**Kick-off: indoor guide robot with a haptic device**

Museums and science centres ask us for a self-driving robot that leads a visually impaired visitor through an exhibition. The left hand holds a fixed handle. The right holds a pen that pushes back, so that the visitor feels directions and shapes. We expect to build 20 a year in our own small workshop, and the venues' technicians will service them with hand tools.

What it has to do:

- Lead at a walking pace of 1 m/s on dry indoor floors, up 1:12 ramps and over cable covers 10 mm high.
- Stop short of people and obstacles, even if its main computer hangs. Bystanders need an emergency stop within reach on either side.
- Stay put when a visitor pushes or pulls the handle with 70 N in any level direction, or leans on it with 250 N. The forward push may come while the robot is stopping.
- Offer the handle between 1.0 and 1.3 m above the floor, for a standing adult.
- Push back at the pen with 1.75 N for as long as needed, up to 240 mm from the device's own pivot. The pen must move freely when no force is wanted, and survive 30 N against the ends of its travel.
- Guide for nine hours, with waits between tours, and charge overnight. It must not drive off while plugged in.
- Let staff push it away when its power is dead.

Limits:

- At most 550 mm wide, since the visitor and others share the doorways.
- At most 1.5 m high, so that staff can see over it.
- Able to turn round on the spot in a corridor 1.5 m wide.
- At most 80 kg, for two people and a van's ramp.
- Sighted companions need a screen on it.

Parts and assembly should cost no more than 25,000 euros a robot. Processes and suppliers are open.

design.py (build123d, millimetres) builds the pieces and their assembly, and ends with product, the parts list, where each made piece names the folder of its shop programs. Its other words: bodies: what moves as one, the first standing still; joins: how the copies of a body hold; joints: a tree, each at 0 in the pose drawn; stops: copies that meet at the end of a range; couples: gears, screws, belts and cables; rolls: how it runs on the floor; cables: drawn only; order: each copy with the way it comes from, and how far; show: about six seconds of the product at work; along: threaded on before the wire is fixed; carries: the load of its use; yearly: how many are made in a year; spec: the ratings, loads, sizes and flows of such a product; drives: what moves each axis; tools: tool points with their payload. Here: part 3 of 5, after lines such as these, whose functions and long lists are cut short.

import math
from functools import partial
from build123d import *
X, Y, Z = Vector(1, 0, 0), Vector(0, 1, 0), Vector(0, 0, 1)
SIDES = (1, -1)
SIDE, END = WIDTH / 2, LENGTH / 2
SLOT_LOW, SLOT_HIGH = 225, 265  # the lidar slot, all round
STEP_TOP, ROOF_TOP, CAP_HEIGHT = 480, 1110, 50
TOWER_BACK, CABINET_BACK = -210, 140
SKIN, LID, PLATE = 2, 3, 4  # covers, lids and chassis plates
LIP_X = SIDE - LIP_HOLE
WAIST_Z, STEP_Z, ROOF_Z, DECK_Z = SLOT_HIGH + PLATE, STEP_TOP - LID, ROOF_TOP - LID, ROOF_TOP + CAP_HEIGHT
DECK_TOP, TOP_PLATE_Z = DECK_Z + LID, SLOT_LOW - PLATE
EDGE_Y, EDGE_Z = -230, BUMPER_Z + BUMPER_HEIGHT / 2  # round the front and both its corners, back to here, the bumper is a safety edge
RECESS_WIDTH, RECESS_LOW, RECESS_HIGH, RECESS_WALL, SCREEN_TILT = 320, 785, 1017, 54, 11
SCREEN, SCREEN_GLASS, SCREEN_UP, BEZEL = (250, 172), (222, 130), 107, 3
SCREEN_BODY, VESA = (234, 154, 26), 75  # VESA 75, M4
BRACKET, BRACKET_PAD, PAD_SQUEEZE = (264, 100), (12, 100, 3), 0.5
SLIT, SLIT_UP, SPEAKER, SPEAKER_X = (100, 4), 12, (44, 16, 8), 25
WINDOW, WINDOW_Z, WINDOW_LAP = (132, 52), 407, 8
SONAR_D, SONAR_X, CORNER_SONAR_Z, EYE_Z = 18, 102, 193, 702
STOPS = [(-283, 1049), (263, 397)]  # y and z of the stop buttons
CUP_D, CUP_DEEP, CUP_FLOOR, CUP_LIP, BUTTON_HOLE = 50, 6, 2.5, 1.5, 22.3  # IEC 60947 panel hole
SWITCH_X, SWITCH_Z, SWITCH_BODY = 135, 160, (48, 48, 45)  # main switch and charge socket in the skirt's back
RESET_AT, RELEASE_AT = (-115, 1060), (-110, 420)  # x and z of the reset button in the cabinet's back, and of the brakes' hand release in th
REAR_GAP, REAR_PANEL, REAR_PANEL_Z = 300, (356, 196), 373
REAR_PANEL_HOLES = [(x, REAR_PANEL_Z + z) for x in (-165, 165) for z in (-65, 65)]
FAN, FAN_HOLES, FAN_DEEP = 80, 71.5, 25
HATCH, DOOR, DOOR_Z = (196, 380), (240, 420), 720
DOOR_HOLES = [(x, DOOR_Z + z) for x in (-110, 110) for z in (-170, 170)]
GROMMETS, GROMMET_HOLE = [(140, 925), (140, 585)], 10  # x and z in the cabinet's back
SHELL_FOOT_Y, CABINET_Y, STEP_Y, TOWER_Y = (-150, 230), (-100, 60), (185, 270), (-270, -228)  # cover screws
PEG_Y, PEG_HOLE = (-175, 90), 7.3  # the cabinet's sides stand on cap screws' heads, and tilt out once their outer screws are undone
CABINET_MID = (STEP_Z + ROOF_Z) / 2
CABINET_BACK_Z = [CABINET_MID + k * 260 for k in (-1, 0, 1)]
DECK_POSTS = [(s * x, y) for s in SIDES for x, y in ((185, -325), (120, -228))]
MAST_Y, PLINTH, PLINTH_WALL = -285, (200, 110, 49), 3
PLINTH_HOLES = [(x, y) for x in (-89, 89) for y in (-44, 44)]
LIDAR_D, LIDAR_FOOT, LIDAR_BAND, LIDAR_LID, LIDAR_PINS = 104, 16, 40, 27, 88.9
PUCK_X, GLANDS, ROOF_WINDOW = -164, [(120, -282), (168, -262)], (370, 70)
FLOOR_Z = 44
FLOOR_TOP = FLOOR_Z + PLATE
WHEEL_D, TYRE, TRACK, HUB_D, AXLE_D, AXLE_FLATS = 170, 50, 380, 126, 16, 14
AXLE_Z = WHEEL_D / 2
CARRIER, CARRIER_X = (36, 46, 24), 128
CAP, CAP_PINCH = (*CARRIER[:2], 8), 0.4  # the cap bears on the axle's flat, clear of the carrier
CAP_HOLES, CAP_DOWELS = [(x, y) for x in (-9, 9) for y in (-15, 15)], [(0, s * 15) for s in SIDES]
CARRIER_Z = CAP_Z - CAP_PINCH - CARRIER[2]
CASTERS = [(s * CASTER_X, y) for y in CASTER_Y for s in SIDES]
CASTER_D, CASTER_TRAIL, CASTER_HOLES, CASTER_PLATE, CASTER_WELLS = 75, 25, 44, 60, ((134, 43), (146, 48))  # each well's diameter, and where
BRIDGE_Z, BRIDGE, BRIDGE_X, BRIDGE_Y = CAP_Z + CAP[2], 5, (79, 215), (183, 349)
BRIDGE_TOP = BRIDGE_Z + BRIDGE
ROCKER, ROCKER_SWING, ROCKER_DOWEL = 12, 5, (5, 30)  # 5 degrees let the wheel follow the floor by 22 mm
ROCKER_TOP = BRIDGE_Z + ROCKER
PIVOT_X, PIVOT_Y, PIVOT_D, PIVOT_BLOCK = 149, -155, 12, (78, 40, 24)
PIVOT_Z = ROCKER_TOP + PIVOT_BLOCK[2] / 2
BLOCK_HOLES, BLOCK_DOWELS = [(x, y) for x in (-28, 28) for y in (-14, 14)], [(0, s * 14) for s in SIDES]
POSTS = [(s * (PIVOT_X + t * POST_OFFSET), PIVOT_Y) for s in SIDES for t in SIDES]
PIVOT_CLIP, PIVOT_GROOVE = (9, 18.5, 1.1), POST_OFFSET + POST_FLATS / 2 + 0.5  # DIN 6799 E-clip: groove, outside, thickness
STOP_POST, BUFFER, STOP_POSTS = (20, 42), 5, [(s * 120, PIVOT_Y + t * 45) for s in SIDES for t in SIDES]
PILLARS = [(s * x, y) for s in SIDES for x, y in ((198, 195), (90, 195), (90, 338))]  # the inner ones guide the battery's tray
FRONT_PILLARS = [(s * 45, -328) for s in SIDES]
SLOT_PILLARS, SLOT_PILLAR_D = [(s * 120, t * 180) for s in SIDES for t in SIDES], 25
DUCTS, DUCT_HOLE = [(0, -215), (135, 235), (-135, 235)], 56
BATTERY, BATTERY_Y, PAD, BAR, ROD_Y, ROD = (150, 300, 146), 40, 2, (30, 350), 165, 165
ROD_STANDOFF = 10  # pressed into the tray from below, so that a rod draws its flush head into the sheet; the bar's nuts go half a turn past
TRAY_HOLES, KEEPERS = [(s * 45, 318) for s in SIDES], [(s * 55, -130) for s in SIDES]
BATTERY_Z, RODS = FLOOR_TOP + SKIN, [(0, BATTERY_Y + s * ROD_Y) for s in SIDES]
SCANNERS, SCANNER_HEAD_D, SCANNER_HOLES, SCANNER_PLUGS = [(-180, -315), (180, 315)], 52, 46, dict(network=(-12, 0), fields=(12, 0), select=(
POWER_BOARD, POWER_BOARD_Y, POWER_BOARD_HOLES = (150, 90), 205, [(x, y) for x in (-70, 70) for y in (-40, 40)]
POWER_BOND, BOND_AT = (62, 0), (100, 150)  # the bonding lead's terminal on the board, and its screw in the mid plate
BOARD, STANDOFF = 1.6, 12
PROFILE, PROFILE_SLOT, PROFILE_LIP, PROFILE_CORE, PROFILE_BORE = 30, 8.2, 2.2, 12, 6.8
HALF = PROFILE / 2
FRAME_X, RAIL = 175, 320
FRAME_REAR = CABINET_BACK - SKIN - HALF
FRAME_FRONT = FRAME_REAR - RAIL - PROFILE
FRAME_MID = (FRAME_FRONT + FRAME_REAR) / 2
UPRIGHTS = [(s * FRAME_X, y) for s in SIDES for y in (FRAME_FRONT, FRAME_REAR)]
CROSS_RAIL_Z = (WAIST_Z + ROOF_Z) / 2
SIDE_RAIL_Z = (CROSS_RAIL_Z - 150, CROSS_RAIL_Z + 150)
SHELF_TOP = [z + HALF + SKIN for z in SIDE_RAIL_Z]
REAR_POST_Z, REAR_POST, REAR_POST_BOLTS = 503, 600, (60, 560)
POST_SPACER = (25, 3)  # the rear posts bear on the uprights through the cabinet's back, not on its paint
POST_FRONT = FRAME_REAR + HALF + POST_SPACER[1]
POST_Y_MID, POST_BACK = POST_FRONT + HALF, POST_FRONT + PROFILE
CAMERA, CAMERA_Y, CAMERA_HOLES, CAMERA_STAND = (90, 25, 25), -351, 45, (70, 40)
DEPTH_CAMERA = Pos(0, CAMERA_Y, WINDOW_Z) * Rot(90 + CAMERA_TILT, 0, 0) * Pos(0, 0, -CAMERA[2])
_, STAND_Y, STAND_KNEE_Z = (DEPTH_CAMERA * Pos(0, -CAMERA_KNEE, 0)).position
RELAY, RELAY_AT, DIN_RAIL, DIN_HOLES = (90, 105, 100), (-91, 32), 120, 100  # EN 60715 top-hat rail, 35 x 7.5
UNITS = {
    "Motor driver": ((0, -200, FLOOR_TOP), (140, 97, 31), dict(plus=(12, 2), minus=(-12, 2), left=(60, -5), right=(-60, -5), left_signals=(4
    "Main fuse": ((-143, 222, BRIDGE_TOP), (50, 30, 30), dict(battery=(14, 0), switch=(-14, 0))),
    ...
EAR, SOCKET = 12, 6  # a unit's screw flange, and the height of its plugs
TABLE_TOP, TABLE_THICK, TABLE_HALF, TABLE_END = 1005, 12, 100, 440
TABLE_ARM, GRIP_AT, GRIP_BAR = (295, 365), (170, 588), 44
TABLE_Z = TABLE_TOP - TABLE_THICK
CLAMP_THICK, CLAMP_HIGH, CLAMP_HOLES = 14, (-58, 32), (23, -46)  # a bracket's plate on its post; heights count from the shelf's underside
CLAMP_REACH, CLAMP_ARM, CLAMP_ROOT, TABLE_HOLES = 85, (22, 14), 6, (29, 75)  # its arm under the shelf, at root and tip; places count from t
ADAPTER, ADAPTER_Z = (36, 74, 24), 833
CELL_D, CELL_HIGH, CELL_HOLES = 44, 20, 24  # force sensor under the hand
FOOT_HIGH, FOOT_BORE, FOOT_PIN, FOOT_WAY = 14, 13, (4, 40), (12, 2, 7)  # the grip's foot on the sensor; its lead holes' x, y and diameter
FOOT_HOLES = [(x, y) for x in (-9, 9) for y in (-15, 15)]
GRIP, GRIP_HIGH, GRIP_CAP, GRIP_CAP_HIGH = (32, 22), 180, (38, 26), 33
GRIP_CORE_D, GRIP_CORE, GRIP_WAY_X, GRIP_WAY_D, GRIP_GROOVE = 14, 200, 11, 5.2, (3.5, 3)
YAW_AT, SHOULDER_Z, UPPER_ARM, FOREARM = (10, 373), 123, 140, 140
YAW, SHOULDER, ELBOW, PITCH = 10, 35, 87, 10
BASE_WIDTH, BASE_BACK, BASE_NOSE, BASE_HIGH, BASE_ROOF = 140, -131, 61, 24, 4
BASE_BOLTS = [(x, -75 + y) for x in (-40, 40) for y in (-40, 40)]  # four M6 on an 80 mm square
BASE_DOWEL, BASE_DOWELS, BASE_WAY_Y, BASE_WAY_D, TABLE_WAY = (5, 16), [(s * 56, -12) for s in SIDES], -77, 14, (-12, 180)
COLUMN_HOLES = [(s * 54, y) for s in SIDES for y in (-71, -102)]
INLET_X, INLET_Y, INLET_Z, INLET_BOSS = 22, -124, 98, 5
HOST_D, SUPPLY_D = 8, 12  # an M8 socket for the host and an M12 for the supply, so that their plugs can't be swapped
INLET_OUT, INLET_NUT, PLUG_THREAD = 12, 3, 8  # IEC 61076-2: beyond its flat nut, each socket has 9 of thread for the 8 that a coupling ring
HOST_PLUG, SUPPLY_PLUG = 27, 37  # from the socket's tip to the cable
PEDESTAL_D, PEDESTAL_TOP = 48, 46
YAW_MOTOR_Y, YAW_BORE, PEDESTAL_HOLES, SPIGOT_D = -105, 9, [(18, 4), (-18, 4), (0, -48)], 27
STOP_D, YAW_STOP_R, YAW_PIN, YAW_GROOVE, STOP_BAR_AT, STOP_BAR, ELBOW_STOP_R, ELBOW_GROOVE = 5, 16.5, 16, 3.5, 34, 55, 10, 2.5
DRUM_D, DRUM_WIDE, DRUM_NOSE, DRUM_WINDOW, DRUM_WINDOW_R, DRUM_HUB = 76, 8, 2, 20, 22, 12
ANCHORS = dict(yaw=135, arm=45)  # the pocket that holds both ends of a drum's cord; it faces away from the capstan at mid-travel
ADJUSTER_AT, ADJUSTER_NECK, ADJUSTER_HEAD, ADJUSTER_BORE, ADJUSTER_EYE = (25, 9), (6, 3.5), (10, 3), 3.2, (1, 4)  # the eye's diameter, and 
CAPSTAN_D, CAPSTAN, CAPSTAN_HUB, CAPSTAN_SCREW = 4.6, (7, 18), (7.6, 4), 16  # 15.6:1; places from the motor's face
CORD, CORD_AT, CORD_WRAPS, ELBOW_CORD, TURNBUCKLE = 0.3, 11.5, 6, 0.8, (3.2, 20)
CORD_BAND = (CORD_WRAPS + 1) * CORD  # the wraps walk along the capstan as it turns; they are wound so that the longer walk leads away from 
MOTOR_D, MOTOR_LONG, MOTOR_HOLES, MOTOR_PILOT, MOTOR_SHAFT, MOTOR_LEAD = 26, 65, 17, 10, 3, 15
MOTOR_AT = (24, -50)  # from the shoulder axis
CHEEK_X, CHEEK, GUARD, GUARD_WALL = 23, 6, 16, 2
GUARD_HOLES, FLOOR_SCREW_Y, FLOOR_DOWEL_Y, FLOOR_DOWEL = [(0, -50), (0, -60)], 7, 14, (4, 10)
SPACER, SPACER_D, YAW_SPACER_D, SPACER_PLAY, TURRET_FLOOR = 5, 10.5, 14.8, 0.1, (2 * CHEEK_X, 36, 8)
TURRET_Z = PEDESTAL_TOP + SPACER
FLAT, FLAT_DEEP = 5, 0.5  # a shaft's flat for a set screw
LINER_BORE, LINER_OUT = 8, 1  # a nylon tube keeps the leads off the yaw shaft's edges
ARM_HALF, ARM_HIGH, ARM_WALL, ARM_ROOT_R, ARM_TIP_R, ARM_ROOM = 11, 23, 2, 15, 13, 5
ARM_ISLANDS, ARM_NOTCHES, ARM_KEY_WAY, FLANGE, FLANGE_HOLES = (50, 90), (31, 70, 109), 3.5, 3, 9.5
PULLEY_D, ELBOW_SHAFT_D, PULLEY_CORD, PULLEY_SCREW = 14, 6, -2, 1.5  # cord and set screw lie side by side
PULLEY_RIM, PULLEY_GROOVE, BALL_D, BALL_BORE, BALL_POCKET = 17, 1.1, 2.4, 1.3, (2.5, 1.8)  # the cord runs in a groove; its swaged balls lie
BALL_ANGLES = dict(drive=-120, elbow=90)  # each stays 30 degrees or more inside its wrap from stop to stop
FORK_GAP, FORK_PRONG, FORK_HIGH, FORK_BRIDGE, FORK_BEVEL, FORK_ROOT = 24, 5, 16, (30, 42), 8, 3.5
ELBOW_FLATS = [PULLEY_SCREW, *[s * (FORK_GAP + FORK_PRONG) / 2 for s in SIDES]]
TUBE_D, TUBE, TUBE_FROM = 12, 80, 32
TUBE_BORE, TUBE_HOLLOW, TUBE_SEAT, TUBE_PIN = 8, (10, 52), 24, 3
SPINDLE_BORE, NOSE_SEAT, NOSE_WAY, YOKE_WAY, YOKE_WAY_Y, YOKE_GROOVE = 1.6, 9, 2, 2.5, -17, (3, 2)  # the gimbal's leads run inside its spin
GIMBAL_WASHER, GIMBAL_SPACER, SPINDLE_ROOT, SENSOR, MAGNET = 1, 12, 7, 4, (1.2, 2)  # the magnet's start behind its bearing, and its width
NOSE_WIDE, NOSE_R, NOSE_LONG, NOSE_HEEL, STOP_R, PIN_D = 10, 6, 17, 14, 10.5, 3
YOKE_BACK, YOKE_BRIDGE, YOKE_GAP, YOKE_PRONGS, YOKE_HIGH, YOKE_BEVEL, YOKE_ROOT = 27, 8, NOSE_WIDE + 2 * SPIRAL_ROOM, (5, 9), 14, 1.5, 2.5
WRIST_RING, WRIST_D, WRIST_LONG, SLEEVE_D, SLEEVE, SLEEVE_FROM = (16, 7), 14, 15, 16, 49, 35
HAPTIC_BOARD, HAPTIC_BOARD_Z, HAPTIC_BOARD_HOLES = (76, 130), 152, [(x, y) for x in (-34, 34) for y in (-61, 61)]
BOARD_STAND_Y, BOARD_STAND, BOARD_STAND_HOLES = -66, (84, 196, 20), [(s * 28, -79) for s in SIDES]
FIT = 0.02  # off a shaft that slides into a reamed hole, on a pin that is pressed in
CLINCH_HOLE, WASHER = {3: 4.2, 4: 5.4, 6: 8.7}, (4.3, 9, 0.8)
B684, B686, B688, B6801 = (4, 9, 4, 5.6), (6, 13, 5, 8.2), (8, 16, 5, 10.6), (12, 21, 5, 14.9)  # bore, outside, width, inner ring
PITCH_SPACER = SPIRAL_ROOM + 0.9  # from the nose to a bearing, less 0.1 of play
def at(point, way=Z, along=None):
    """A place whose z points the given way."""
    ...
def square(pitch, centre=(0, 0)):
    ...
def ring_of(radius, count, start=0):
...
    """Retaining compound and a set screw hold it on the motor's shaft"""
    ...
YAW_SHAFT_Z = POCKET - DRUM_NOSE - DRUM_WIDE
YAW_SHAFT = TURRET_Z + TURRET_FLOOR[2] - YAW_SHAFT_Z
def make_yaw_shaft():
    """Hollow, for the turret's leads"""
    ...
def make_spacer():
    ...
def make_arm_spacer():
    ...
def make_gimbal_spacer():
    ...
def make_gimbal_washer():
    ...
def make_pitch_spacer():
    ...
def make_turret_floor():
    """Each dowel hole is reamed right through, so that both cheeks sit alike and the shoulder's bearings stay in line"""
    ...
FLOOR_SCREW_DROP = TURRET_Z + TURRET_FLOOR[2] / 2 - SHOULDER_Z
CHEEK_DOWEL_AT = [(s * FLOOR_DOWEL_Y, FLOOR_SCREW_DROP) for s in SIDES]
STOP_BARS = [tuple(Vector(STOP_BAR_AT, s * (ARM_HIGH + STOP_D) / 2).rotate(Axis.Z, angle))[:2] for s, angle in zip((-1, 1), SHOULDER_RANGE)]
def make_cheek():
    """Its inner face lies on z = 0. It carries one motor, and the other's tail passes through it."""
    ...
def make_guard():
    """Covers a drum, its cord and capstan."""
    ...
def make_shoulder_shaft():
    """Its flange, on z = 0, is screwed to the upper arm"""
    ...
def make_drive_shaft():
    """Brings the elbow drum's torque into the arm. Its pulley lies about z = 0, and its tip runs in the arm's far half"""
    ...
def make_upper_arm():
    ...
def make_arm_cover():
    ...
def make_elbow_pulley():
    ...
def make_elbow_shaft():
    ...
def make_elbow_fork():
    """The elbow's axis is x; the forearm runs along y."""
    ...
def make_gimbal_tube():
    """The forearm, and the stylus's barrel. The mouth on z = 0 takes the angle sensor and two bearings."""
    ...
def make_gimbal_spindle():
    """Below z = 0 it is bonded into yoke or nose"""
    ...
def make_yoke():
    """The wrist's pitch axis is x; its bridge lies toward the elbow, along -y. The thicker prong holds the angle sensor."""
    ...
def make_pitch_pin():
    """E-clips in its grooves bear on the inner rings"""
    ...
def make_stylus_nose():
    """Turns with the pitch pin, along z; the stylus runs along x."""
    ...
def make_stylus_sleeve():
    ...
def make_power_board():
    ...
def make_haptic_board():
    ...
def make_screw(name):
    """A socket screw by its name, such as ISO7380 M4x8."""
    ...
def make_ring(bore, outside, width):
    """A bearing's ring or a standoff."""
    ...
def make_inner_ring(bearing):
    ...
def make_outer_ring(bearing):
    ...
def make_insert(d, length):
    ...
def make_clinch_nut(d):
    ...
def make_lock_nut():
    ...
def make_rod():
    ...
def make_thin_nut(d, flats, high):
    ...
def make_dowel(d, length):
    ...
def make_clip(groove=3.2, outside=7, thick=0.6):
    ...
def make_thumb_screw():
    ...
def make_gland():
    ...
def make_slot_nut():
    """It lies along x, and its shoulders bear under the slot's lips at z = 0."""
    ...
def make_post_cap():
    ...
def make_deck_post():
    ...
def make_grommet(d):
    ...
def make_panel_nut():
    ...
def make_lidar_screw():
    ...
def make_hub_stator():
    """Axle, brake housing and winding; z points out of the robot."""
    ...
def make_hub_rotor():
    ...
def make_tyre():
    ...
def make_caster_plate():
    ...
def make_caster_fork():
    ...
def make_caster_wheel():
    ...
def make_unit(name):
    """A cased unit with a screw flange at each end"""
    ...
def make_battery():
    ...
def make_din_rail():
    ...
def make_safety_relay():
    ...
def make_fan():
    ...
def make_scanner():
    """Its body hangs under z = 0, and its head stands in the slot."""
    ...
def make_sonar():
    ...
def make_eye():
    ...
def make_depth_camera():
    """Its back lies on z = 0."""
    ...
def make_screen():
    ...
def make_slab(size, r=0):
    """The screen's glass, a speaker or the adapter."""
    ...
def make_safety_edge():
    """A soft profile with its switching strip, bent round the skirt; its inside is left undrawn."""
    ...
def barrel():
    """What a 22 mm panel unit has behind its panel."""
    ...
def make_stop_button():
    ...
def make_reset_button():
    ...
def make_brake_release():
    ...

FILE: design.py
def make_main_switch():
    """It comes through the panel from behind."""
    with BuildPart() as switch:
        block(SWITCH_BODY, z=-SKIN - SWITCH_BODY[2], r=4)
        turned((0, -SKIN), (11, -SKIN), (11, 6, 0.5), (0, 6))
        block((7, 20, 9), z=6, r=3)
    return switch.part


def make_charge_socket():
    with BuildPart() as socket:
        turned((0, 0), (14, 0), (14, 3, 1), (0, 3))
        barrel()
        for x, y in ring_of(4, 3, 90):
            hole((x, y, 3), -Z, 2.5, 12)
    return socket.part


def make_lidar_foot():
    with BuildPart() as foot:
        turned((0, 0), (LIDAR_D / 2, 0, 1), (LIDAR_D / 2, LIDAR_FOOT), (0, LIDAR_FOOT))
        peg((LIDAR_D / 2 - 2, 0, LIDAR_FOOT / 2), X, 11, SOCKET + 2)
        hole((0, 0, 0), Z, 6.35, 9)
        for s in SIDES:
            hole((s * LIDAR_PINS / 2, 0, 0), Z, 4, 5)
    return foot.part


def make_lidar_window():
    with BuildPart() as window:
        Cylinder(LIDAR_D / 2 - 0.5, LIDAR_BAND, align=(Align.CENTER, Align.CENTER, Align.MIN))
    return window.part


def make_lidar_lid():
    with BuildPart() as lid:
        Cylinder(LIDAR_D / 2, LIDAR_LID, align=(Align.CENTER, Align.CENTER, Align.MIN))
        fillet(lid.edges().sort_by(Axis.Z)[-1], 6)
    return lid.part


MARKER_HIGH, MARKER_D = 50, 16


def make_marker_stand():
    with BuildPart() as stand:
        turned((0, 0), (25, 0), (25, 4, 1), (4, 5), (2, 10), (2, MARKER_HIGH), (0, MARKER_HIGH))
    return stand.part


def make_marker_ball():
    with BuildPart() as ball:
        with Locations((0, 0, MARKER_D / 2 - 1)):
            Sphere(MARKER_D / 2)
        split(bisect_by=Plane.XY)
    return ball.part


def make_antenna():
    with BuildPart() as antenna:
        turned((0, -12), (6, -12, 0.6), (6, 0), (23, 0), (23, 16), (0, 16))
        fillet(antenna.edges().filter_by(GeomType.CIRCLE).sort_by(Axis.Z)[-1], 5)
    return antenna.part


def make_force_sensor():
    with BuildPart() as sensor:
        turned((0, 0), (CELL_D / 2, 0, 0.5), (CELL_D / 2, CELL_HIGH, 0.5), (0, CELL_HIGH))
        for x, y in square(CELL_HOLES):
            hole((x, y, 0), Z, 4, 10)
        for x, y in FOOT_HOLES:
            hole((x, y, CELL_HIGH), -Z, 4, 8)
    return sensor.part


def make_motor():
    """Case, magnet and encoder; its face lies on z = 0"""
    r, bore = MOTOR_D / 2, MOTOR_SHAFT / 2 + 0.05
    with BuildPart() as motor:
        turned((0, -MOTOR_LONG), (r, -MOTOR_LONG, 1), (r, 0, 0.5), (MOTOR_PILOT / 2 - FIT, 0), (MOTOR_PILOT / 2 - FIT, 1.5), (bore, 1.5), (bore, -7), (11, -7), (11, -50), (bore, -50), (bore, -62), (0, -62))
        for s in SIDES:
            hole((s * MOTOR_HOLES / 2, 0, 0), -Z, 2, 5)
    return motor.part


def make_motor_rotor():
    r = MOTOR_SHAFT / 2
    with BuildPart() as rotor:
        turned((0, -61.5), (r, -61.5), (r, -49.9), (10.5, -49.9), (10.5, -7.1), (r, -7.1), (r, CAPSTAN[1], 0.2), (0, CAPSTAN[1]))
    return rotor.part


def cord_loop(first_d, second_d, distance, d, width):
    """The wraps of a cord round two wheels, the second along x, drawn as one band"""
    with BuildSketch() as loop:
        add(wrap([(0, 0, first_d / 2 + d), (distance, 0, second_d / 2 + d)]))
        add(wrap([(0, 0, first_d / 2), (distance, 0, second_d / 2)]), mode=Mode.SUBTRACT)
    extrude(loop.sketch, width / 2, both=True)


def make_cord(distance):
    with BuildPart() as cord:
        cord_loop(DRUM_D, CAPSTAN_D, distance, CORD, CORD_BAND)
    return cord.part


def make_elbow_cord():
    with BuildPart() as cord:
        cord_loop(PULLEY_D, PULLEY_D, UPPER_ARM, ELBOW_CORD, ELBOW_CORD)
        peg((ARM_NOTCHES[1] - TURNBUCKLE[1] / 2, -(PULLEY_D + ELBOW_CORD) / 2, 0), X, *TURNBUCKLE)
    return cord.part


def make_cord_ball():
    """Swaged on the elbow cord; the pulley's axis is z. Its bore is drawn as it is before the swaging"""
    x = (PULLEY_D + ELBOW_CORD) / 2
    with BuildPart() as ball:
        with Locations((x, 0, 0)):
            Sphere(BALL_D / 2)
        hole((x, -BALL_D / 2, 0), Y, BALL_BORE, BALL_D)
    return ball.part


def make_angle_sensor():
    """Its recess clears the E-clip and takes the ring magnet, and a lead may pass through its middle"""
    with BuildPart() as sensor:
        turned((3.7, 0), (4.48, 0), (4.48, SENSOR), (SPINDLE_BORE / 2, SENSOR), (SPINDLE_BORE / 2, SENSOR - 0.5), (3.2, SENSOR - 0.5), (3.2, 1), (3.7, 1))
    return sensor.part

def make_column_socket(d):
    """It comes through the wall from inside."""
    r = d / 2
    with BuildPart() as socket:
        turned((0, -14), (r - 0.5, -14), (r - 0.5, -8), (r + 1.5, -8), (r + 1.5, -INLET_BOSS), (r, -INLET_BOSS), (r, INLET_OUT, 0.5), (0, INLET_OUT))
    return socket.part


def make_column_plug(d, long):
    """Moulded on its cable; the socket's tip seats on z = 0."""
    r, ring = d / 2, d / 2 + 1.5
    with BuildPart() as plug:
        turned((r, -PLUG_THREAD), (ring, -PLUG_THREAD, 0.5), (ring, 4, 0.5), (r, 4), (r, 5), (r + 1, 5, 0.5), (r + 1, long - 12), (3.5, long), (0, long), (0, 0), (r, 0))
    return plug.part


# ---- Places
def on(points, z, way=Z):
    return [at((x, y, z), way) for x, y in points]


def lifted(places, z):
    return [p * Pos(0, 0, z) for p in places]


def behind(places, grip):
    """Where the nuts of those screws stand."""
    return [p * Pos(0, 0, -grip) * Rot(180, 0, 0) for p in places]


def spread(places, points, z=0, way=Z):
    return [p * q for p in places for q in on(points, z, way)]


def unit_screws(*names):
    return [at((x, y, UNITS[n][0][2] + SKIN)) for n in names for x, y in ears_of(n)]


def slot_nuts(screws, grip):
    return lifted(screws, -grip - PROFILE_LIP)


def backward(x, y, z):
    """For a plate that faces the rear; its own y points up."""
    return at((x, y, z), Y, -X)


def both_ways(z, thick):
    """A plate that is drawn for the left side, and the same turned over for the right."""
    return [Pos(0, 0, z), Pos(0, 0, z + thick) * Rot(0, 180, 0)]


CARRIERS = on([(s * CARRIER_X, 0) for s in SIDES], CARRIER_Z)
HUBS = [at((s * TRACK / 2, 0, AXLE_Z), X * s) for s in SIDES]
AXLE_CAPS = lifted(CARRIERS, AXLE_BED + AXLE_FLATS)
CAP_SCREWS = spread(AXLE_CAPS, CAP_HOLES, CAP[2] + ROCKER)
BLOCKS = on([(s * PIVOT_X, PIVOT_Y) for s in SIDES], ROCKER_TOP)
BLOCK_SCREWS = spread(BLOCKS, BLOCK_HOLES, -ROCKER, -Z)
ROCKER_DOWELS = [p for cap, pivot in zip(AXLE_CAPS, BLOCKS) for p in spread([cap], CAP_DOWELS, CAP[2] + ROCKER, -Z) + spread([pivot], BLOCK_DOWELS, -ROCKER)]
PIVOTS = [at((s * PIVOT_X, PIVOT_Y, PIVOT_Z), X * s) for s in SIDES]
PIVOT_ENDS = [at(pivot.position, X * t, -Z) for pivot in PIVOTS for t in SIDES]
FLOOR_SCREWS = on(PILLARS + FRONT_PILLARS + POSTS + STOP_POSTS + KEEPERS, FLOOR_Z, -Z)
TOP_SCREWS = on(PILLARS + FRONT_PILLARS + POSTS, SLOT_LOW)
SWIVELS = on(CASTERS, BRIDGE_Z)
CASTER_WHEELS = [at((x, y + CASTER_TRAIL, CASTER_D / 2), X) for x, y in CASTERS]
CASTER_SCREWS = spread(SWIVELS, square(CASTER_HOLES), -3, -Z)
POWER = Pos(0, POWER_BOARD_Y, SLOT_HIGH + STANDOFF)
BATTERY_AT = Pos(0, BATTERY_Y, BATTERY_Z)
BATTERY_TOP = BATTERY_Z + BATTERY[2]
ROD_NUTS = on(RODS, FLOOR_TOP + ROD_STANDOFF) + on(RODS, BATTERY_TOP + PAD + PLATE)
TRAY_SCREWS = on(TRAY_HOLES, BATTERY_Z)
PANEL_UNITS = [backward(s * SWITCH_X, END, SWITCH_Z) for s in (-1, 1)]
SCANNER_SCREWS = spread(on(SCANNERS, SLOT_LOW), square(SCANNER_HOLES))
SLOT_SCREWS = on(SLOT_PILLARS, TOP_PLATE_Z, -Z) + on(SLOT_PILLARS, WAIST_Z)

UPRIGHT_PLACES = [at((x, y, WAIST_Z), Z, X * math.copysign(1, x)) if x * y > 0 else at((x, y, ROOF_Z), -Z, X * math.copysign(1, x)) for x, y in UPRIGHTS]
UPRIGHT_SCREWS = on(UPRIGHTS, SLOT_HIGH, -Z) + on(UPRIGHTS, ROOF_TOP)
RAILS = [at((s * FRAME_X, FRAME_FRONT + HALF, z), Y) for z in SIDE_RAIL_Z for s in SIDES] + [at((-RAIL / 2, y, CROSS_RAIL_Z), X) for y in (FRAME_FRONT, FRAME_REAR)]
RAIL_GRIP = HALF + PROFILE_CORE / 2
RAIL_SCREWS = [p for rail in RAILS for p in (rail * at((0, 0, -RAIL_GRIP), -Z), rail * Pos(0, 0, RAIL + RAIL_GRIP))]
SHELVES = [Pos(0, FRAME_MID, z - SKIN) for z in SHELF_TOP]
SHELF_SCREWS = [shelf * at((x, y, SKIN), Z, Y) for shelf in SHELVES for x, y in SHELF_HOLES]
SHELF_UNIT_SCREWS = unit_screws(*SHELF_UNITS)
WASHERS = on(DIN_FEET, WAIST_Z + 1) + on([BOND_AT], WAIST_Z)
WAIST_SCREWS = unit_screws(*WAIST_UNITS) + on(CAMERA_FEET, WAIST_Z + SKIN) + lifted(WASHERS, WASHER[2])
SHELL_SCREWS = on([(s * LIP_X, y) for s in SIDES for y in SHELL_FOOT_Y], WAIST_Z + SKIN)
CAMERA_SCREWS = spread([DEPTH_CAMERA], [(s * CAMERA_HOLES / 2, 0) for s in SIDES], -SKIN, -Z)

PANEL = Pos(0, SKIN - END, RECESS_LOW) * Rot(90 - SCREEN_TILT, 0, 0)
SCREEN_AT = PANEL * Pos(0, SCREEN_UP, 0)
SCREEN_BRACKET = SCREEN_AT * Pos(0, 0, -SCREEN_BODY[2] - SKIN)
BRACKET_PADS = spread([SCREEN_AT], [(s * (BRACKET[0] - SKIN) / 2, 0) for s in SIDES], -SKIN, -Z)
VESA_SCREWS = spread([SCREEN_BRACKET], square(VESA), 0, -Z)
SPEAKERS = spread([PANEL], [(s * SPEAKER_X, SLIT_UP) for s in SIDES], -SKIN, -Z)
SONARS = [at((s * SONAR_X, -END, WINDOW_Z), -Y) for s in SIDES] + CORNER_SONARS
EYE = at((0, -END, EYE_Z), -Y)
CUPS = [at((s * SIDE, y, z), X * s) for y, z in STOPS for s in SIDES]
BUTTONS = lifted(CUPS, -CUP_DEEP)
REAR_PANEL_AT = backward(0, END, REAR_PANEL_Z)
FAN_AT = REAR_PANEL_AT * Rot(180, 0, 0)
FAN_SCREWS = spread([REAR_PANEL_AT], square(FAN_HOLES), SKIN)
REAR_PANEL_SCREWS = [backward(x, END + SKIN, z) for x, z in REAR_PANEL_HOLES]
PEG_SCREWS = on([(s * LIP_X, y) for s in SIDES for y in PEG_Y], STEP_Z)
RESET, RELEASE = backward(RESET_AT[0], CABINET_BACK, RESET_AT[1]), backward(RELEASE_AT[0], END + SKIN, RELEASE_AT[1])
STEP_SCREWS = on([(s * LIP_X, y) for s in SIDES for y in STEP_Y], STEP_TOP)
ROOF_SCREWS = on(ROOF_HOLES, ROOF_TOP)
BACK_SCREWS = [backward(s * LIP_X, CABINET_BACK, z) for s in SIDES for z in CABINET_BACK_Z]
DOOR_SCREWS = [backward(x, CABINET_BACK + SKIN, z) for x, z in DOOR_HOLES]
DECK_SCREWS = on(DECK_POSTS, DECK_TOP) + on(DECK_POSTS, ROOF_Z, -Z)
PLINTH_AT = Pos(0, MAST_Y, DECK_TOP)
LIDAR = PLINTH_AT * Pos(0, 0, PLINTH[2])
LIDAR_TOP = LIDAR * Pos(0, 0, LIDAR_FOOT + LIDAR_BAND + LIDAR_LID)
PLINTH_INSERTS = spread([PLINTH_AT], PLINTH_HOLES, 0, -Z)

POST_SCREWS = [at((s * FRAME_X, POST_FRONT + RAIL_GRIP, REAR_POST_Z + z), Y, Z) for s in SIDES for z in REAR_POST_BOLTS]
CLAMPS = [at((s * FRAME_X - HALF, POST_BACK, TABLE_Z), X) for s in SIDES]
CLAMP_SCREWS = [at((s * FRAME_X, POST_BACK + CLAMP_THICK, TABLE_Z + z), Y, Z) for s in SIDES for z in CLAMP_HOLES]
TABLE_SCREWS = on([(s * FRAME_X, POST_BACK + y) for s in SIDES for y in TABLE_HOLES], TABLE_TOP)
ADAPTER_AT = backward(FRAME_X, POST_BACK, ADAPTER_Z)
CELL = Pos(*GRIP_AT, TABLE_TOP)
CELL_SCREWS = spread([CELL], square(CELL_HOLES), -TABLE_THICK, -Z)
GRIP_FOOT = CELL * Pos(0, 0, CELL_HIGH)
FOOT_SCREWS = spread([GRIP_FOOT], FOOT_HOLES, FOOT_HIGH)
VIBRATORS = [GRIP_FOOT * Pos(s * GRIP_WAY_X, 0, z) for s, z in ((1, 35), (-1, 55), (1, 160))]
TOUCH = GRIP_FOOT * Pos(-GRIP_WAY_X, 0, 25)

# The haptic device's links, each with y along it
DEVICE = Pos(*YAW_AT, TABLE_TOP)
TURRET = DEVICE * Rot(0, 0, -YAW)
UPPER = TURRET * Pos(0, 0, SHOULDER_Z) * Rot(SHOULDER, 0, 0)
FORE = UPPER * Pos(0, UPPER_ARM, 0) * Rot(-ELBOW, 0, 0)
WRIST = FORE * Pos(0, FOREARM, 0)
STYLUS = WRIST * Rot(PITCH, 0, 0)
BASE_SCREWS = spread([DEVICE], BASE_BOLTS, -TABLE_THICK, -Z)
BASE_TOP = DEVICE * Pos(0, 0, BASE_HIGH)
PEDESTAL_SCREWS = spread([DEVICE], PEDESTAL_HOLES, POCKET, -Z)
STAND_SCREWS = spread([BASE_TOP], BOARD_STAND_HOLES, SKIN)
COLUMN_INSERTS = spread([BASE_TOP], COLUMN_HOLES, 0, -Z)
INLETS = [DEVICE * at((s * INLET_X, INLET_Y, INLET_Z), -Y) for s in SIDES]
HAPTIC_BOARD_AT = DEVICE * at((0, BOARD_STAND_Y - 8, HAPTIC_BOARD_Z), -Y)
BOARD_SCREWS = spread([POWER], POWER_BOARD_HOLES, BOARD) + spread([HAPTIC_BOARD_AT], HAPTIC_BOARD_HOLES, BOARD)
CHEEKS = [TURRET * Rot(0, 0, turn) * at((CHEEK_X, 0, SHOULDER_Z), X) for turn in (0, 180)]
ARM, COVER = (UPPER * at((0, 0, 0), X * s) for s in SIDES)
DRIVE = CHEEKS[1] * Pos(0, 0, -CHEEK_X) * Rot(0, 0, 90)
DRUMS = [TURRET * at((0, 0, POCKET), -Z, -X)] + lifted([ARM, DRIVE], CHEEK_X + B688[2])
ADJUSTERS = [drum * place for drum, kind in zip(DRUMS, ("yaw", "arm", "arm")) for place in anchors(ANCHORS[kind])]
ADJUSTER_SCREWS = lifted(ADJUSTERS, ADJUSTER_NECK[1] + ADJUSTER_HEAD[1])
MOTORS = [BASE_TOP * at((0, YAW_MOTOR_Y, 0), -Z)] + spread(CHEEKS, [MOTOR_AT])
MOTOR_SCREW_AT = [(s * MOTOR_HOLES / 2, 0) for s in SIDES]
YAW_MOTOR_SCREWS, ARM_MOTOR_SCREWS = spread(MOTORS[:1], MOTOR_SCREW_AT, BASE_ROOF), spread(MOTORS[1:], MOTOR_SCREW_AT, CHEEK)
CHEEK_SCREWS = spread(CHEEKS, [(s * FLOOR_SCREW_Y, FLOOR_SCREW_DROP) for s in SIDES], CHEEK)
CHEEK_DOWELS = spread(CHEEKS, CHEEK_DOWEL_AT, -FLOOR_DOWEL[1] / 2)
GUARD_SCREWS = spread(CHEEKS, GUARD_HOLES, CHEEK + GUARD)
FLANGE_SCREWS = spread([ARM], ring_of(FLANGE_HOLES, 3, 180), ARM_HALF + FLANGE)
ARM_SCREWS = spread([COVER], [(x - 4, 0) for x in ARM_ISLANDS], ARM_HALF)
PULLEY = FORE * at((0, 0, 0), X)
BALLS = [DRIVE * Pos(0, 0, -PULLEY_CORD) * Rot(0, 0, BALL_ANGLES["drive"]), PULLEY * Pos(0, 0, PULLEY_CORD) * Rot(0, 0, BALL_ANGLES["elbow"])]
TUBES = [FORE * at((0, TUBE_FROM + TUBE, 0), -Y), STYLUS * at((0, NOSE_LONG + GIMBAL_WASHER, 0), Y, Z)]
SPINDLES = lifted(TUBES, -GIMBAL_WASHER)
PRONGS = [WRIST * at((s * (YOKE_GAP / 2 + 1), 0, 0), X * s) for s in SIDES]
TURRET_FLOOR_TOP = TURRET * Pos(0, 0, TURRET_Z + TURRET_FLOOR[2])
HUB_MIDDLES = lifted(DRUMS, DRUM_NOSE + DRUM_WIDE / 2) + lifted([TURRET_FLOOR_TOP], -TURRET_FLOOR[2] / 2)
DRUM_SET_SCREWS = [p * at((0, shaft[0] / 2 - FLAT_DEEP + 6, 0), Y) for p, shaft in zip(HUB_MIDDLES, (B6801, B688, B688, B6801))]
ARM_SET_SCREWS = [*[PULLEY * at((0, 3 - FLAT_DEEP + 4, z), Y) for z in ELBOW_FLATS], STYLUS * Pos(0, 0, 2 + 4)]
STOP_SCREWS = [FORE * at((s * (FORK_GAP / 2 + FORK_PRONG), ELBOW_STOP_R, 0), X * s) for s in SIDES]
CAPSTAN_SCREWS = [motor * at((MOTOR_SHAFT / 2 + 2, 0, CAPSTAN_SCREW), X) for motor in MOTORS]
YAW_BEARINGS = [DEVICE * Pos(0, 0, z) for z in (POCKET, PEDESTAL_TOP - B6801[2])]
LARGE_BEARINGS = CHEEKS + [COVER * Pos(0, 0, ARM_ROOM)]
ELBOW_BEARINGS = spread([ARM, COVER], [(UPPER_ARM, 0)], ARM_ROOM)
INNER_SEATS = lifted(TUBES, B684[2] + GIMBAL_SPACER)
SMALL_BEARINGS = [ARM * Pos(0, 0, ARM_ROOM), TUBES[0], INNER_SEATS[0], *PRONGS, TUBES[1], INNER_SEATS[1]]
SENSORS = lifted([INNER_SEATS[0], PRONGS[1], INNER_SEATS[1]], B684[2])
CLIPS = [*SENSORS, PRONGS[0] * Pos(0, 0, B684[2])]
STOP_PINS = [WRIST * at((-STOP_R, 6 - YOKE_BACK, 0), -Y), STYLUS * at((0, NOSE_LONG - 6, -STOP_R), Y)]
TUBE_PINS = [tube * at((B684[1] / 2 + 0.1, 0, TUBE_PIN), X) for tube in TUBES]

# Screws by their job: the standard part, and the places. All but those of the covers go in with medium threadlocker.
SCREWS = {
    "Floor screw": ("ISO7380 M6x16", FLOOR_SCREWS + TOP_SCREWS),
    "Axle screw": ("ISO4762 M6x35", CAP_SCREWS),
    "Block screw": ("ISO7380 M6x25", BLOCK_SCREWS),
    "Caster screw": ("ISO7380 M6x12", CASTER_SCREWS),
    "Unit screw": ("ISO7380 M4x6", unit_screws("Motor driver", "Main fuse", "Charge fuse") + WAIST_SCREWS + SHELL_SCREWS),
    "Skirt screw": ("ISO7380 M4x8", SKIRT_SCREWS),
    "Scanner screw": ("ISO7380 M3x10", SCANNER_SCREWS),
    "Frame screw": ("ISO7380 M8x16", SLOT_SCREWS + UPRIGHT_SCREWS),
    "Rail screw": ("ISO7380 M8x35", RAIL_SCREWS),
    "Shelf screw": ("ISO7380 M6x10", SHELF_SCREWS),
    "Shelf unit screw": ("ISO7380 M4x8", SHELF_UNIT_SCREWS),
    "Board screw": ("ISO7380 M3x6", BOARD_SCREWS + CAMERA_SCREWS),
    "Screen screw": ("ISO7380 M4x8", VESA_SCREWS),
    "Rear screw": ("ISO7380 M4x8", REAR_PANEL_SCREWS),
    "Fan screw": ("ISO7380 M4x10", FAN_SCREWS),
    "Peg screw": ("ISO4762 M4x6", PEG_SCREWS),
    "Cabinet screw": ("ISO7380 M4x8", STEP_SCREWS + ROOF_SCREWS + BACK_SCREWS + DOOR_SCREWS),
    "Deck screw": ("ISO7380 M5x10", DECK_SCREWS),
    "Plinth screw": ("ISO7380 M4x8", lifted(PLINTH_INSERTS, LID)),
    "Post screw": ("ISO4762 M6x30", POST_SCREWS),
    "Clamp screw": ("ISO7380 M6x20", CLAMP_SCREWS),
    "Grip screw": ("ISO7380 M4x20", CELL_SCREWS + FOOT_SCREWS),
    "Base screw": ("ISO7380 M6x25", BASE_SCREWS + TABLE_SCREWS),
    "Pedestal screw": ("ISO10642 M3x10", PEDESTAL_SCREWS),
    "Stand screw": ("ISO4762 M3x8", STAND_SCREWS),
    "Column screw": ("ISO4762 M3x10", lifted(COLUMN_INSERTS, 6)),
    "Yaw motor screw": ("ISO4762 M2x8", YAW_MOTOR_SCREWS),
    "Arm motor screw": ("ISO4762 M2x10", ARM_MOTOR_SCREWS),
    "Cheek screw": ("ISO10642 M3x12", CHEEK_SCREWS),
    "Guard screw": ("ISO10642 M3x20", GUARD_SCREWS + ARM_SCREWS),
    "Flange screw": ("ISO10642 M3x8", FLANGE_SCREWS),
    "Adjuster screw": ("ISO7380 M3x10", ADJUSTER_SCREWS),
    "Capstan screw": ("ISO4026 M2x2", CAPSTAN_SCREWS),
    "Stop screw": ("ISO4026 M3x8", STOP_SCREWS),
    "Drum set screw": ("ISO4026 M4x6", DRUM_SET_SCREWS),
    "Arm set screw": ("ISO4026 M3x4", ARM_SET_SCREWS),
}
CLINCH_NUTS = {  # by the sheet that they are pressed into
    "Shelf-1": behind(SHELF_UNIT_SCREWS[:8], 2 * SKIN),
    "Shelf-2": behind(SHELF_UNIT_SCREWS[8:], 2 * SKIN),
    "Body shell-1": behind(REAR_PANEL_SCREWS, 2 * SKIN) + behind(PEG_SCREWS, SKIN) + behind(STEP_SCREWS + [p for p in ROOF_SCREWS if p.position.Y < TOWER_BACK], LID + SKIN),
    "Cabinet side-1": behind(ROOF_SCREWS[2:4], LID + SKIN) + behind(BACK_SCREWS[:3], 2 * SKIN),
    "Cabinet side-2": behind(ROOF_SCREWS[6:8], LID + SKIN) + behind(BACK_SCREWS[3:], 2 * SKIN),
    "Cabinet back-1": behind(DOOR_SCREWS, 2 * SKIN),
}
SLOT_NUTS = slot_nuts(SHELF_SCREWS, SKIN) + slot_nuts(POST_SCREWS, RAIL_GRIP + POST_SPACER[1]) + slot_nuts(CLAMP_SCREWS, CLAMP_THICK)


def set_out(places, piece):
    return [place * piece for place in places]


def screws(job):
    name, places = SCREWS[job]
    return set_out(places, make_screw(name))


def unit(name):
    return Pos(*UNITS[name][0]) * make_unit(name)


if __name__ == "__main__":
    assembly = Compound(children=[
        Pos(0, 0, FLOOR_Z) * make_floor_plate(),  # Floor plate-1
        *set_out(both_ways(BRIDGE_Z, ROCKER), make_rocker()),  # Rocker
        *set_out(ROCKER_DOWELS, make_dowel(*ROCKER_DOWEL)),  # Rocker dowel
        *set_out(BLOCKS, make_pivot_block()),  # Pivot block
        *set_out(lifted(PIVOT_ENDS, PIVOT_BLOCK[0] / 2), make_pivot_bush()),  # Pivot bush
        *set_out(CARRIERS, make_wheel_carrier()),  # Wheel carrier
        *set_out(AXLE_CAPS, make_axle_cap()),  # Axle cap
        *set_out(HUBS, make_hub_stator()),  # Hub stator
        *set_out(HUBS, make_hub_rotor()),  # Hub rotor
        *set_out(HUBS, make_tyre()),  # Tyre
        *set_out([at((x, y, FLOOR_TOP), Z, Y) for x, y in POSTS], make_pivot_post()),  # Pivot post
        *set_out(PIVOTS, make_pivot_pin()),  # Pivot pin
        *set_out(lifted(PIVOT_ENDS, PIVOT_GROOVE + 0.1), make_clip(*PIVOT_CLIP)),  # Pivot clip
        *set_out(on(STOP_POSTS, FLOOR_TOP), make_stop_post()),  # Stop post
        *set_out(on(STOP_POSTS, FLOOR_TOP + STOP_POST[1]), make_buffer()),  # Buffer
        *set_out(on(FRONT_PILLARS, FLOOR_TOP), make_front_pillar()),  # Front pillar
        *set_out(on(PILLARS, FLOOR_TOP), make_lower_pillar()),  # Lower pillar
        *set_out(both_ways(BRIDGE_Z, BRIDGE), make_caster_bridge()),  # Caster bridge
        *set_out(SWIVELS, make_caster_plate()),  # Caster plate
        *set_out(SWIVELS, make_caster_fork()),  # Caster fork
        *set_out(CASTER_WHEELS, make_caster_wheel()),  # Caster wheel
        *set_out(on(PILLARS, BRIDGE_TOP), make_upper_pillar()),  # Upper pillar
        *set_out(spread([POWER], POWER_BOARD_HOLES, -STANDOFF), make_ring(3, CLINCH_HOLE[3], STANDOFF)),  # Long standoff
        POWER * make_power_board(),  # Power board-1
        unit("Motor driver"),  # Motor driver-1
        unit("Main fuse"),  # Main fuse-1
        unit("Charge fuse"),  # Charge fuse-1
        unit("Contactor"),  # Contactor-1
        *set_out(on(KEEPERS, FLOOR_TOP), make_tray_keeper()),  # Tray keeper
        Pos(0, 0, FLOOR_TOP) * make_battery_tray(),  # Battery tray-1
        *set_out(TRAY_SCREWS, make_thumb_screw()),  # Tray screw
        BATTERY_AT * make_battery(),  # Battery-1
        Pos(0, BATTERY_Y, BATTERY_TOP) * make_battery_pad(),  # Battery pad-1
        Pos(0, BATTERY_Y, BATTERY_TOP + PAD) * make_battery_bar(),  # Battery bar-1
        *set_out(on(RODS, FLOOR_TOP), make_ring(6, CLINCH_HOLE[6], ROD_STANDOFF)),  # Rod standoff
        *set_out(on(RODS, BATTERY_Z - 1 + ROD), make_rod()),  # Battery rod
        *set_out(ROD_NUTS, make_lock_nut()),  # Rod nut
        Location() * make_skirt(),  # Skirt-1
        Location() * make_rear_skirt(),  # Rear skirt-1
        Location() * make_safety_edge(),  # Safety edge-1
        *set_out([at((s * SIDE, 0, EDGE_Z), X * s) for s in SIDES], make_bumper()),  # Bumper
        Location() * make_rear_bumper(),  # Rear bumper-1
        PANEL_UNITS[0] * make_main_switch(),  # Main switch-1
        PANEL_UNITS[1] * make_charge_socket(),  # Charge socket-1
        Pos(0, 0, TOP_PLATE_Z) * make_top_plate(),  # Top plate-1
        *set_out(on(SCANNERS, TOP_PLATE_Z), make_scanner()),  # Scanner
        *set_out(on(SLOT_PILLARS, SLOT_LOW), make_slot_pillar()),  # Slot pillar
        *set_out(on(DUCTS, SLOT_LOW), make_cable_duct()),  # Cable duct
        Pos(0, 0, SLOT_HIGH) * make_mid_plate(),  # Mid plate-1
        *set_out(UPRIGHT_PLACES, make_upright()),  # Upright
        *set_out(RAILS, make_rail()),  # Rail
        *set_out(SHELVES, make_shelf()),  # Shelf
        unit("Converter 19 V"),  # Converter 19 V-1
        unit("Converter 12 V"),  # Converter 12 V-1
        unit("Converter 5 V"),  # Converter 5 V-1
        unit("Inertial unit"),  # Inertial unit-1
        unit("Computer"),  # Computer-1
        unit("Network switch"),  # Network switch-1
        unit("Controller"),  # Controller-1
        Pos(*RELAY_AT, WAIST_Z) * make_din_rail(),  # Mounting rail-1
        *set_out(WASHERS, make_ring(*WASHER)),  # Washer
        Pos(*RELAY_AT, WAIST_Z) * make_safety_relay(),  # Safety relay-1
        Pos(0, STAND_Y, WAIST_Z) * make_camera_stand(),  # Camera stand-1
        DEPTH_CAMERA * make_depth_camera(),  # Depth camera-1
        Location() * make_body_shell(),  # Body shell-1
        PANEL * make_screen_panel(),  # Screen panel-1
        SCREEN_AT * make_screen(),  # Screen-1
        SCREEN_AT * Pos(0, 0, BEZEL - 2) * make_slab((*SCREEN_GLASS, 1.8)),  # Screen glass-1
        SCREEN_BRACKET * make_screen_bracket(),  # Screen bracket-1

        *set_out(BRACKET_PADS, make_bracket_pad()),  # Bracket pad
        *set_out(SPEAKERS, make_slab(SPEAKER, 6)),  # Speaker
        at((0, 2 * SKIN - END, WINDOW_Z), -Y) * make_window(),  # Window-1
        *set_out(SONARS, make_sonar()),  # Ultrasonic sensor
        EYE * make_eye(),  # Front camera-1
        *set_out(CUPS, make_stop_cup()),  # Stop cup
        *set_out(BUTTONS, make_stop_button()),  # Stop button
        RESET * make_reset_button(),  # Reset button-1
        RELEASE * make_brake_release(),  # Brake release-1
        *set_out(PANEL_UNITS[:1] + behind(PANEL_UNITS[1:], SKIN) + behind(BUTTONS, CUP_FLOOR) + behind([RESET, RELEASE], SKIN), make_panel_nut()),  # Panel nut
        REAR_PANEL_AT * make_rear_panel(),  # Rear panel-1
        FAN_AT * make_fan(),  # Fan-1
        Pos(0, 0, STEP_Z) * make_step_lid(),  # Step lid-1
        *set_out([Pos(0, 0, CABINET_MID) * Rot(0, turn, 0) for turn in (0, 180)], make_cabinet_side()),  # Cabinet side
        at((0, CABINET_BACK, 0), -Y) * make_cabinet_back(),  # Cabinet back-1
        backward(0, CABINET_BACK, DOOR_Z) * make_cabinet_door(),  # Cabinet door-1
        *set_out([backward(x, CABINET_BACK, z) for x, z in GROMMETS], make_grommet(GROMMET_HOLE)),  # Grommet
        Pos(0, 0, ROOF_Z) * make_roof(),  # Roof-1
        *set_out(on(DECK_POSTS, ROOF_TOP), make_deck_post()),  # Deck post
        Pos(0, 0, ROOF_TOP) * make_cap_rim(),  # Cap rim-1
        Pos(0, 0, DECK_Z) * make_deck(),  # Deck-1
        *set_out(on(GLANDS, DECK_TOP), make_gland()),  # Gland
        *set_out(on(GLANDS, DECK_Z, -Z), make_thin_nut(16, 24, 8)),  # Gland nut
        Pos(PUCK_X, MAST_Y, DECK_TOP) * make_antenna(),  # Antenna-1
        at((PUCK_X, MAST_Y, DECK_Z), -Z) * make_thin_nut(12, 18, 6),  # Antenna nut-1
        PLINTH_AT * make_plinth(),  # Plinth-1
        *set_out(PLINTH_INSERTS, make_insert(4, 6)),  # Plinth insert
        LIDAR * make_lidar_foot(),  # Lidar foot-1
        LIDAR * Pos(0, 0, LIDAR_FOOT) * make_lidar_window(),  # Lidar window-1
        LIDAR * Pos(0, 0, LIDAR_FOOT + LIDAR_BAND) * make_lidar_lid(),  # Lidar lid-1
        LIDAR * at((0, 0, -6), -Z) * make_lidar_screw(),  # Lidar screw-1
        LIDAR_TOP * make_marker_stand(),  # Marker stand-1
        LIDAR_TOP * Pos(0, 0, MARKER_HIGH) * make_marker_ball(),  # Marker ball-1
        *set_out(lifted(POST_SCREWS, -RAIL_GRIP - POST_SPACER[1]), make_post_spacer()),  # Post spacer
        *set_out(on([(s * FRAME_X, POST_Y_MID) for s in SIDES], REAR_POST_Z), make_rear_post()),  # Rear post
        *set_out(on([(s * FRAME_X, POST_Y_MID) for s in SIDES], REAR_POST_Z + REAR_POST), make_post_cap()),  # Post cap
        *set_out(CLAMPS, make_shelf_bracket()),  # Shelf bracket
        Pos(0, 0, TABLE_Z) * make_haptic_shelf(),  # Haptic shelf-1
        ADAPTER_AT * make_slab(ADAPTER, 5),  # Adapter-1
        CELL * make_force_sensor(),  # Force sensor-1
        GRIP_FOOT * make_grip_foot(),  # Grip foot-1
        GRIP_FOOT * make_grip_core(),  # Grip core-1
        GRIP_FOOT * at((0, -FOOT_PIN[1] / 2, FOOT_HIGH / 2), Y) * make_dowel(*FOOT_PIN),  # Grip pin-1
        GRIP_FOOT * Pos(0, 0, FOOT_HIGH) * make_grip_sleeve(),  # Grip sleeve-1
        GRIP_FOOT * Pos(0, 0, GRIP_HIGH) * make_grip_cap(),  # Grip cap-1
        *set_out(VIBRATORS, make_dowel(5, 12)),  # Vibrator
        TOUCH * make_dowel(5, 12),  # Touch sensor-1
        DEVICE * make_haptic_base(),  # Haptic base-1
        *set_out(spread([DEVICE], BASE_DOWELS, -BASE_DOWEL[1] / 2), make_dowel(*BASE_DOWEL)),  # Base dowel
        BASE_TOP * make_pedestal(),  # Pedestal-1
        BASE_TOP * make_column(),  # Column-1
        *set_out(COLUMN_INSERTS, make_insert(3, 6)),  # Column insert
        INLETS[0] * make_column_socket(HOST_D),  # Column socket-1
        INLETS[0] * make_thin_nut(HOST_D, 11, INLET_NUT),  # Socket nut-1
        INLETS[0] * Pos(0, 0, INLET_OUT) * make_column_plug(HOST_D, HOST_PLUG),  # Host plug-1
        INLETS[1] * make_column_socket(SUPPLY_D),  # Supply socket-1
        INLETS[1] * make_thin_nut(SUPPLY_D, 15, INLET_NUT),  # Supply nut-1
        INLETS[1] * Pos(0, 0, INLET_OUT) * make_column_plug(SUPPLY_D, SUPPLY_PLUG),  # Supply plug-1
        BASE_TOP * Pos(0, BOARD_STAND_Y, 0) * make_board_stand(),  # Board stand-1
        *set_out(spread([HAPTIC_BOARD_AT], HAPTIC_BOARD_HOLES, -8), make_ring(3, CLINCH_HOLE[3], 8)),  # Short standoff
        HAPTIC_BOARD_AT * make_haptic_board(),  # Haptic board-1
        *set_out(MOTORS, make_motor()),  # Haptic motor
        *set_out(MOTORS, make_motor_rotor()),  # Haptic rotor
        *set_out(lifted(MOTORS, CAPSTAN[0]), make_capstan()),  # Capstan
        DRUMS[0] * make_yaw_drum(),  # Yaw drum-1
        *set_out(DRUMS[1:], make_drum()),  # Drum
        *set_out(ADJUSTERS, make_adjuster()),  # Cord adjuster
        BASE_TOP * at((0, 0, -CORD_AT), -Z, -Y) * make_cord(-YAW_MOTOR_Y),  # Yaw cord-1
        *set_out([c * at((0, 0, CORD_AT), Z, Vector(*MOTOR_AT)) for c in CHEEKS], make_cord(math.hypot(*MOTOR_AT))),  # Arm cord
        ARM * Pos(0, 0, PULLEY_CORD) * make_elbow_cord(),  # Elbow cord-1
        *set_out(BALLS, make_cord_ball()),  # Cord ball
        TURRET * Pos(0, 0, YAW_SHAFT_Z) * make_yaw_shaft(),  # Yaw shaft-1
        TURRET * Pos(0, 0, PEDESTAL_TOP) * make_spacer(),  # Spacer-1
        COVER * Pos(0, 0, ARM_ROOM + B688[2]) * make_arm_spacer(),  # Arm spacer-1
        TURRET * Pos(0, 0, YAW_SHAFT_Z - LINER_OUT) * make_ring(LINER_BORE, YAW_BORE - 0.05, YAW_SHAFT + 2 * LINER_OUT),  # Cable bush-1
        TURRET_FLOOR_TOP * Pos(YAW_STOP_R, 0, -YAW_PIN) * make_dowel(STOP_D + FIT, YAW_PIN),  # Yaw pin-1
        *set_out(spread([CHEEKS[0]], STOP_BARS, -CHEEK_X - STOP_BAR / 2), make_dowel(STOP_D, STOP_BAR)),  # Stop bar
        TURRET * Pos(0, 0, TURRET_Z) * make_turret_floor(),  # Turret floor-1
        *set_out(CHEEK_DOWELS, make_dowel(*FLOOR_DOWEL)),  # Cheek dowel
        *set_out(CHEEKS, make_cheek()),  # Cheek
        *set_out(lifted(CHEEKS, CHEEK), make_guard()),  # Guard
        ARM * make_upper_arm(),  # Upper arm-1
        COVER * make_arm_cover(),  # Arm cover-1
        *set_out(spread([ARM], [(x + 4, 0) for x in ARM_ISLANDS], -6), make_dowel(2, 12)),  # Arm dowel
        *set_out(STOP_PINS, make_dowel(PIN_D + FIT, 12)),  # Long pin
        ARM * Pos(0, 0, ARM_HALF) * make_shoulder_shaft(),  # Shoulder shaft-1
        DRIVE * make_drive_shaft(),  # Drive shaft-1
        PULLEY * make_elbow_pulley(),  # Elbow pulley-1
        PULLEY * make_elbow_shaft(),  # Elbow shaft-1
        FORE * make_elbow_fork(),  # Elbow fork-1
        FORE * at((0, FORK_BRIDGE[0], 0), -Y) * make_grommet(TUBE_BORE),  # Fork grommet-1
        *set_out(TUBES, make_gimbal_tube()),  # Gimbal tube
        *set_out(TUBE_PINS, make_dowel(PIN_D + FIT, 8)),  # Short pin
        *set_out(SPINDLES, make_gimbal_spindle()),  # Gimbal spindle
        *set_out(SPINDLES, make_gimbal_washer()),  # Gimbal washer
        *set_out(lifted(TUBES, B684[2]), make_gimbal_spacer()),  # Gimbal spacer
        WRIST * make_yoke(),  # Yoke-1
        STYLUS * at((0, 0, 0), X) * make_pitch_pin(),  # Pitch pin-1
        *set_out(lifted(PRONGS, -PITCH_SPACER), make_pitch_spacer()),  # Pitch spacer
        STYLUS * at((-NOSE_WIDE / 2, 0, 0), X) * make_stylus_nose(),  # Stylus nose-1
        TUBES[1] * Pos(0, 0, SLEEVE_FROM) * make_stylus_sleeve(),  # Stylus sleeve-1
        *set_out(SENSORS, make_angle_sensor()),  # Angle sensor
        *set_out(lifted(SENSORS, MAGNET[0]), make_ring(B684[0] + FIT, 5.8, MAGNET[1])),  # Ring magnet
        *set_out(CLIPS, make_clip()),  # Clip
        *set_out(YAW_BEARINGS, make_inner_ring(B6801)),  # Yaw inner ring
        *set_out(YAW_BEARINGS, make_outer_ring(B6801)),  # Yaw outer ring
        *set_out(LARGE_BEARINGS, make_inner_ring(B688)),  # Large inner ring
        *set_out(LARGE_BEARINGS, make_outer_ring(B688)),  # Large outer ring
        *set_out(ELBOW_BEARINGS, make_inner_ring(B686)),  # Elbow inner ring
        *set_out(ELBOW_BEARINGS, make_outer_ring(B686)),  # Elbow outer ring
        *set_out(SMALL_BEARINGS, make_inner_ring(B684)),  # Small inner ring
        *set_out(SMALL_BEARINGS, make_outer_ring(B684)),  # Small outer ring
        *set_out([p for places in CLINCH_NUTS.values() for p in places], make_clinch_nut(4)),  # Clinch nut
        *set_out(behind(CASTER_SCREWS[:8], 3 + BRIDGE) + behind(TRAY_SCREWS, SKIN + PLATE), make_clinch_nut(6)),  # Chassis nut
        *set_out(SLOT_NUTS, make_slot_nut()),  # Slot nut
        *screws("Floor screw"),  # Floor screw
        *screws("Axle screw"),  # Axle screw
        *screws("Block screw"),  # Block screw
        *screws("Caster screw"),  # Caster screw
        *screws("Unit screw"),  # Unit screw
        *screws("Skirt screw"),  # Skirt screw
        *screws("Scanner screw"),  # Scanner screw
        *screws("Frame screw"),  # Frame screw
        *screws("Rail screw"),  # Rail screw
        *screws("Shelf screw"),  # Shelf screw
        *screws("Shelf unit screw"),  # Shelf unit screw
        *screws("Board screw"),  # Board screw
        *screws("Screen screw"),  # Screen screw
        *screws("Rear screw"),  # Rear screw
        *screws("Fan screw"),  # Fan screw
        *screws("Peg screw"),  # Peg screw
        *screws("Cabinet screw"),  # Cabinet screw
        *screws("Deck screw"),  # Deck screw
        *screws("Plinth screw"),  # Plinth screw
        *screws("Post screw"),  # Post screw
        *screws("Clamp screw"),  # Clamp screw
        *screws("Grip screw"),  # Grip screw
        *screws("Base screw"),  # Base screw
        *screws("Pedestal screw"),  # Pedestal screw
        *screws("Stand screw"),  # Stand screw
        *screws("Column screw"),  # Column screw
        *screws("Yaw motor screw"),  # Yaw motor screw
        *screws("Arm motor screw"),  # Arm motor screw
        *screws("Cheek screw"),  # Cheek screw
        *screws("Guard screw"),  # Guard screw
        *screws("Flange screw"),  # Flange screw
        *screws("Adjuster screw"),  # Adjuster screw
        *screws("Capstan screw"),  # Capstan screw
        *screws("Stop screw"),  # Stop screw
        *screws("Drum set screw"),  # Drum set screw
        *screws("Arm set screw"),  # Arm set screw
    ])


# ---- Copies by name
def each(piece, *numbers):
    return [f"{piece}-{n}" for n in numbers]


def run_of(piece, first, last):
    return each(piece, *range(first, last + 1))


def names_of(job, places):
    """The copies of that job's screw which stand at those places."""
    spots = [p.position for p in SCREWS[job][1]]
    return [f"{job}-{1 + min(range(len(spots)), key=lambda k: (spots[k] - p.position).length)}" for p in places]


def clinched(sheet):
    """The copies of the clinch nut in that sheet, with their places."""
    hosts = [(name, place) for name, places in CLINCH_NUTS.items() for place in places]
    return [(f"Clinch nut-{k}", place) for k, (name, place) in enumerate(hosts, 1) if name == sheet]


def point(place, x=0, y=0, z=0):
    return list((place * Pos(x, y, z)).position)


def way(place, direction=Z):
    return list((place * Pos(*direction)).position - place.position)


# ---- Order of assembly
def put(*copies, come=Z, travel=60):
    return [{"put": list(copies), "from": list(come), "travel": travel}]


def each_along(copies, places, direction=Z, travel=60):
    """Each copy comes along an axis of its own place."""
    return [step for copy, place in zip(copies, places) for step in put(copy, come=way(place, direction), travel=travel)]


def drive_in(job, places=None):
    places = places or SCREWS[job][1]
    lots = {}
    for copy, place in zip(names_of(job, places), places):
        lots.setdefault(tuple(round(v, 6) for v in way(place)), []).append(copy)
    return [step for come, copies in lots.items() for step in put(*copies, come=come, travel=int(SCREWS[job][0].split("x")[1]) + 12)]


def clinch(sheet):
    return each_along(*zip(*clinched(sheet)), travel=6)


def bearing(size, n, place, direction=Z):
    return put(f"{size} inner ring-{n}", f"{size} outer ring-{n}", come=way(place, direction), travel=20)


def group(name, *steps):
    return [{"group": name, "steps": [s for part in steps for s in part]}]


def caster(n):
    return put(f"Caster plate-{n}", f"Caster fork-{n}", f"Caster wheel-{n}", come=-Z) + drive_in("Caster screw", CASTER_SCREWS[4 * n - 4 : 4 * n])
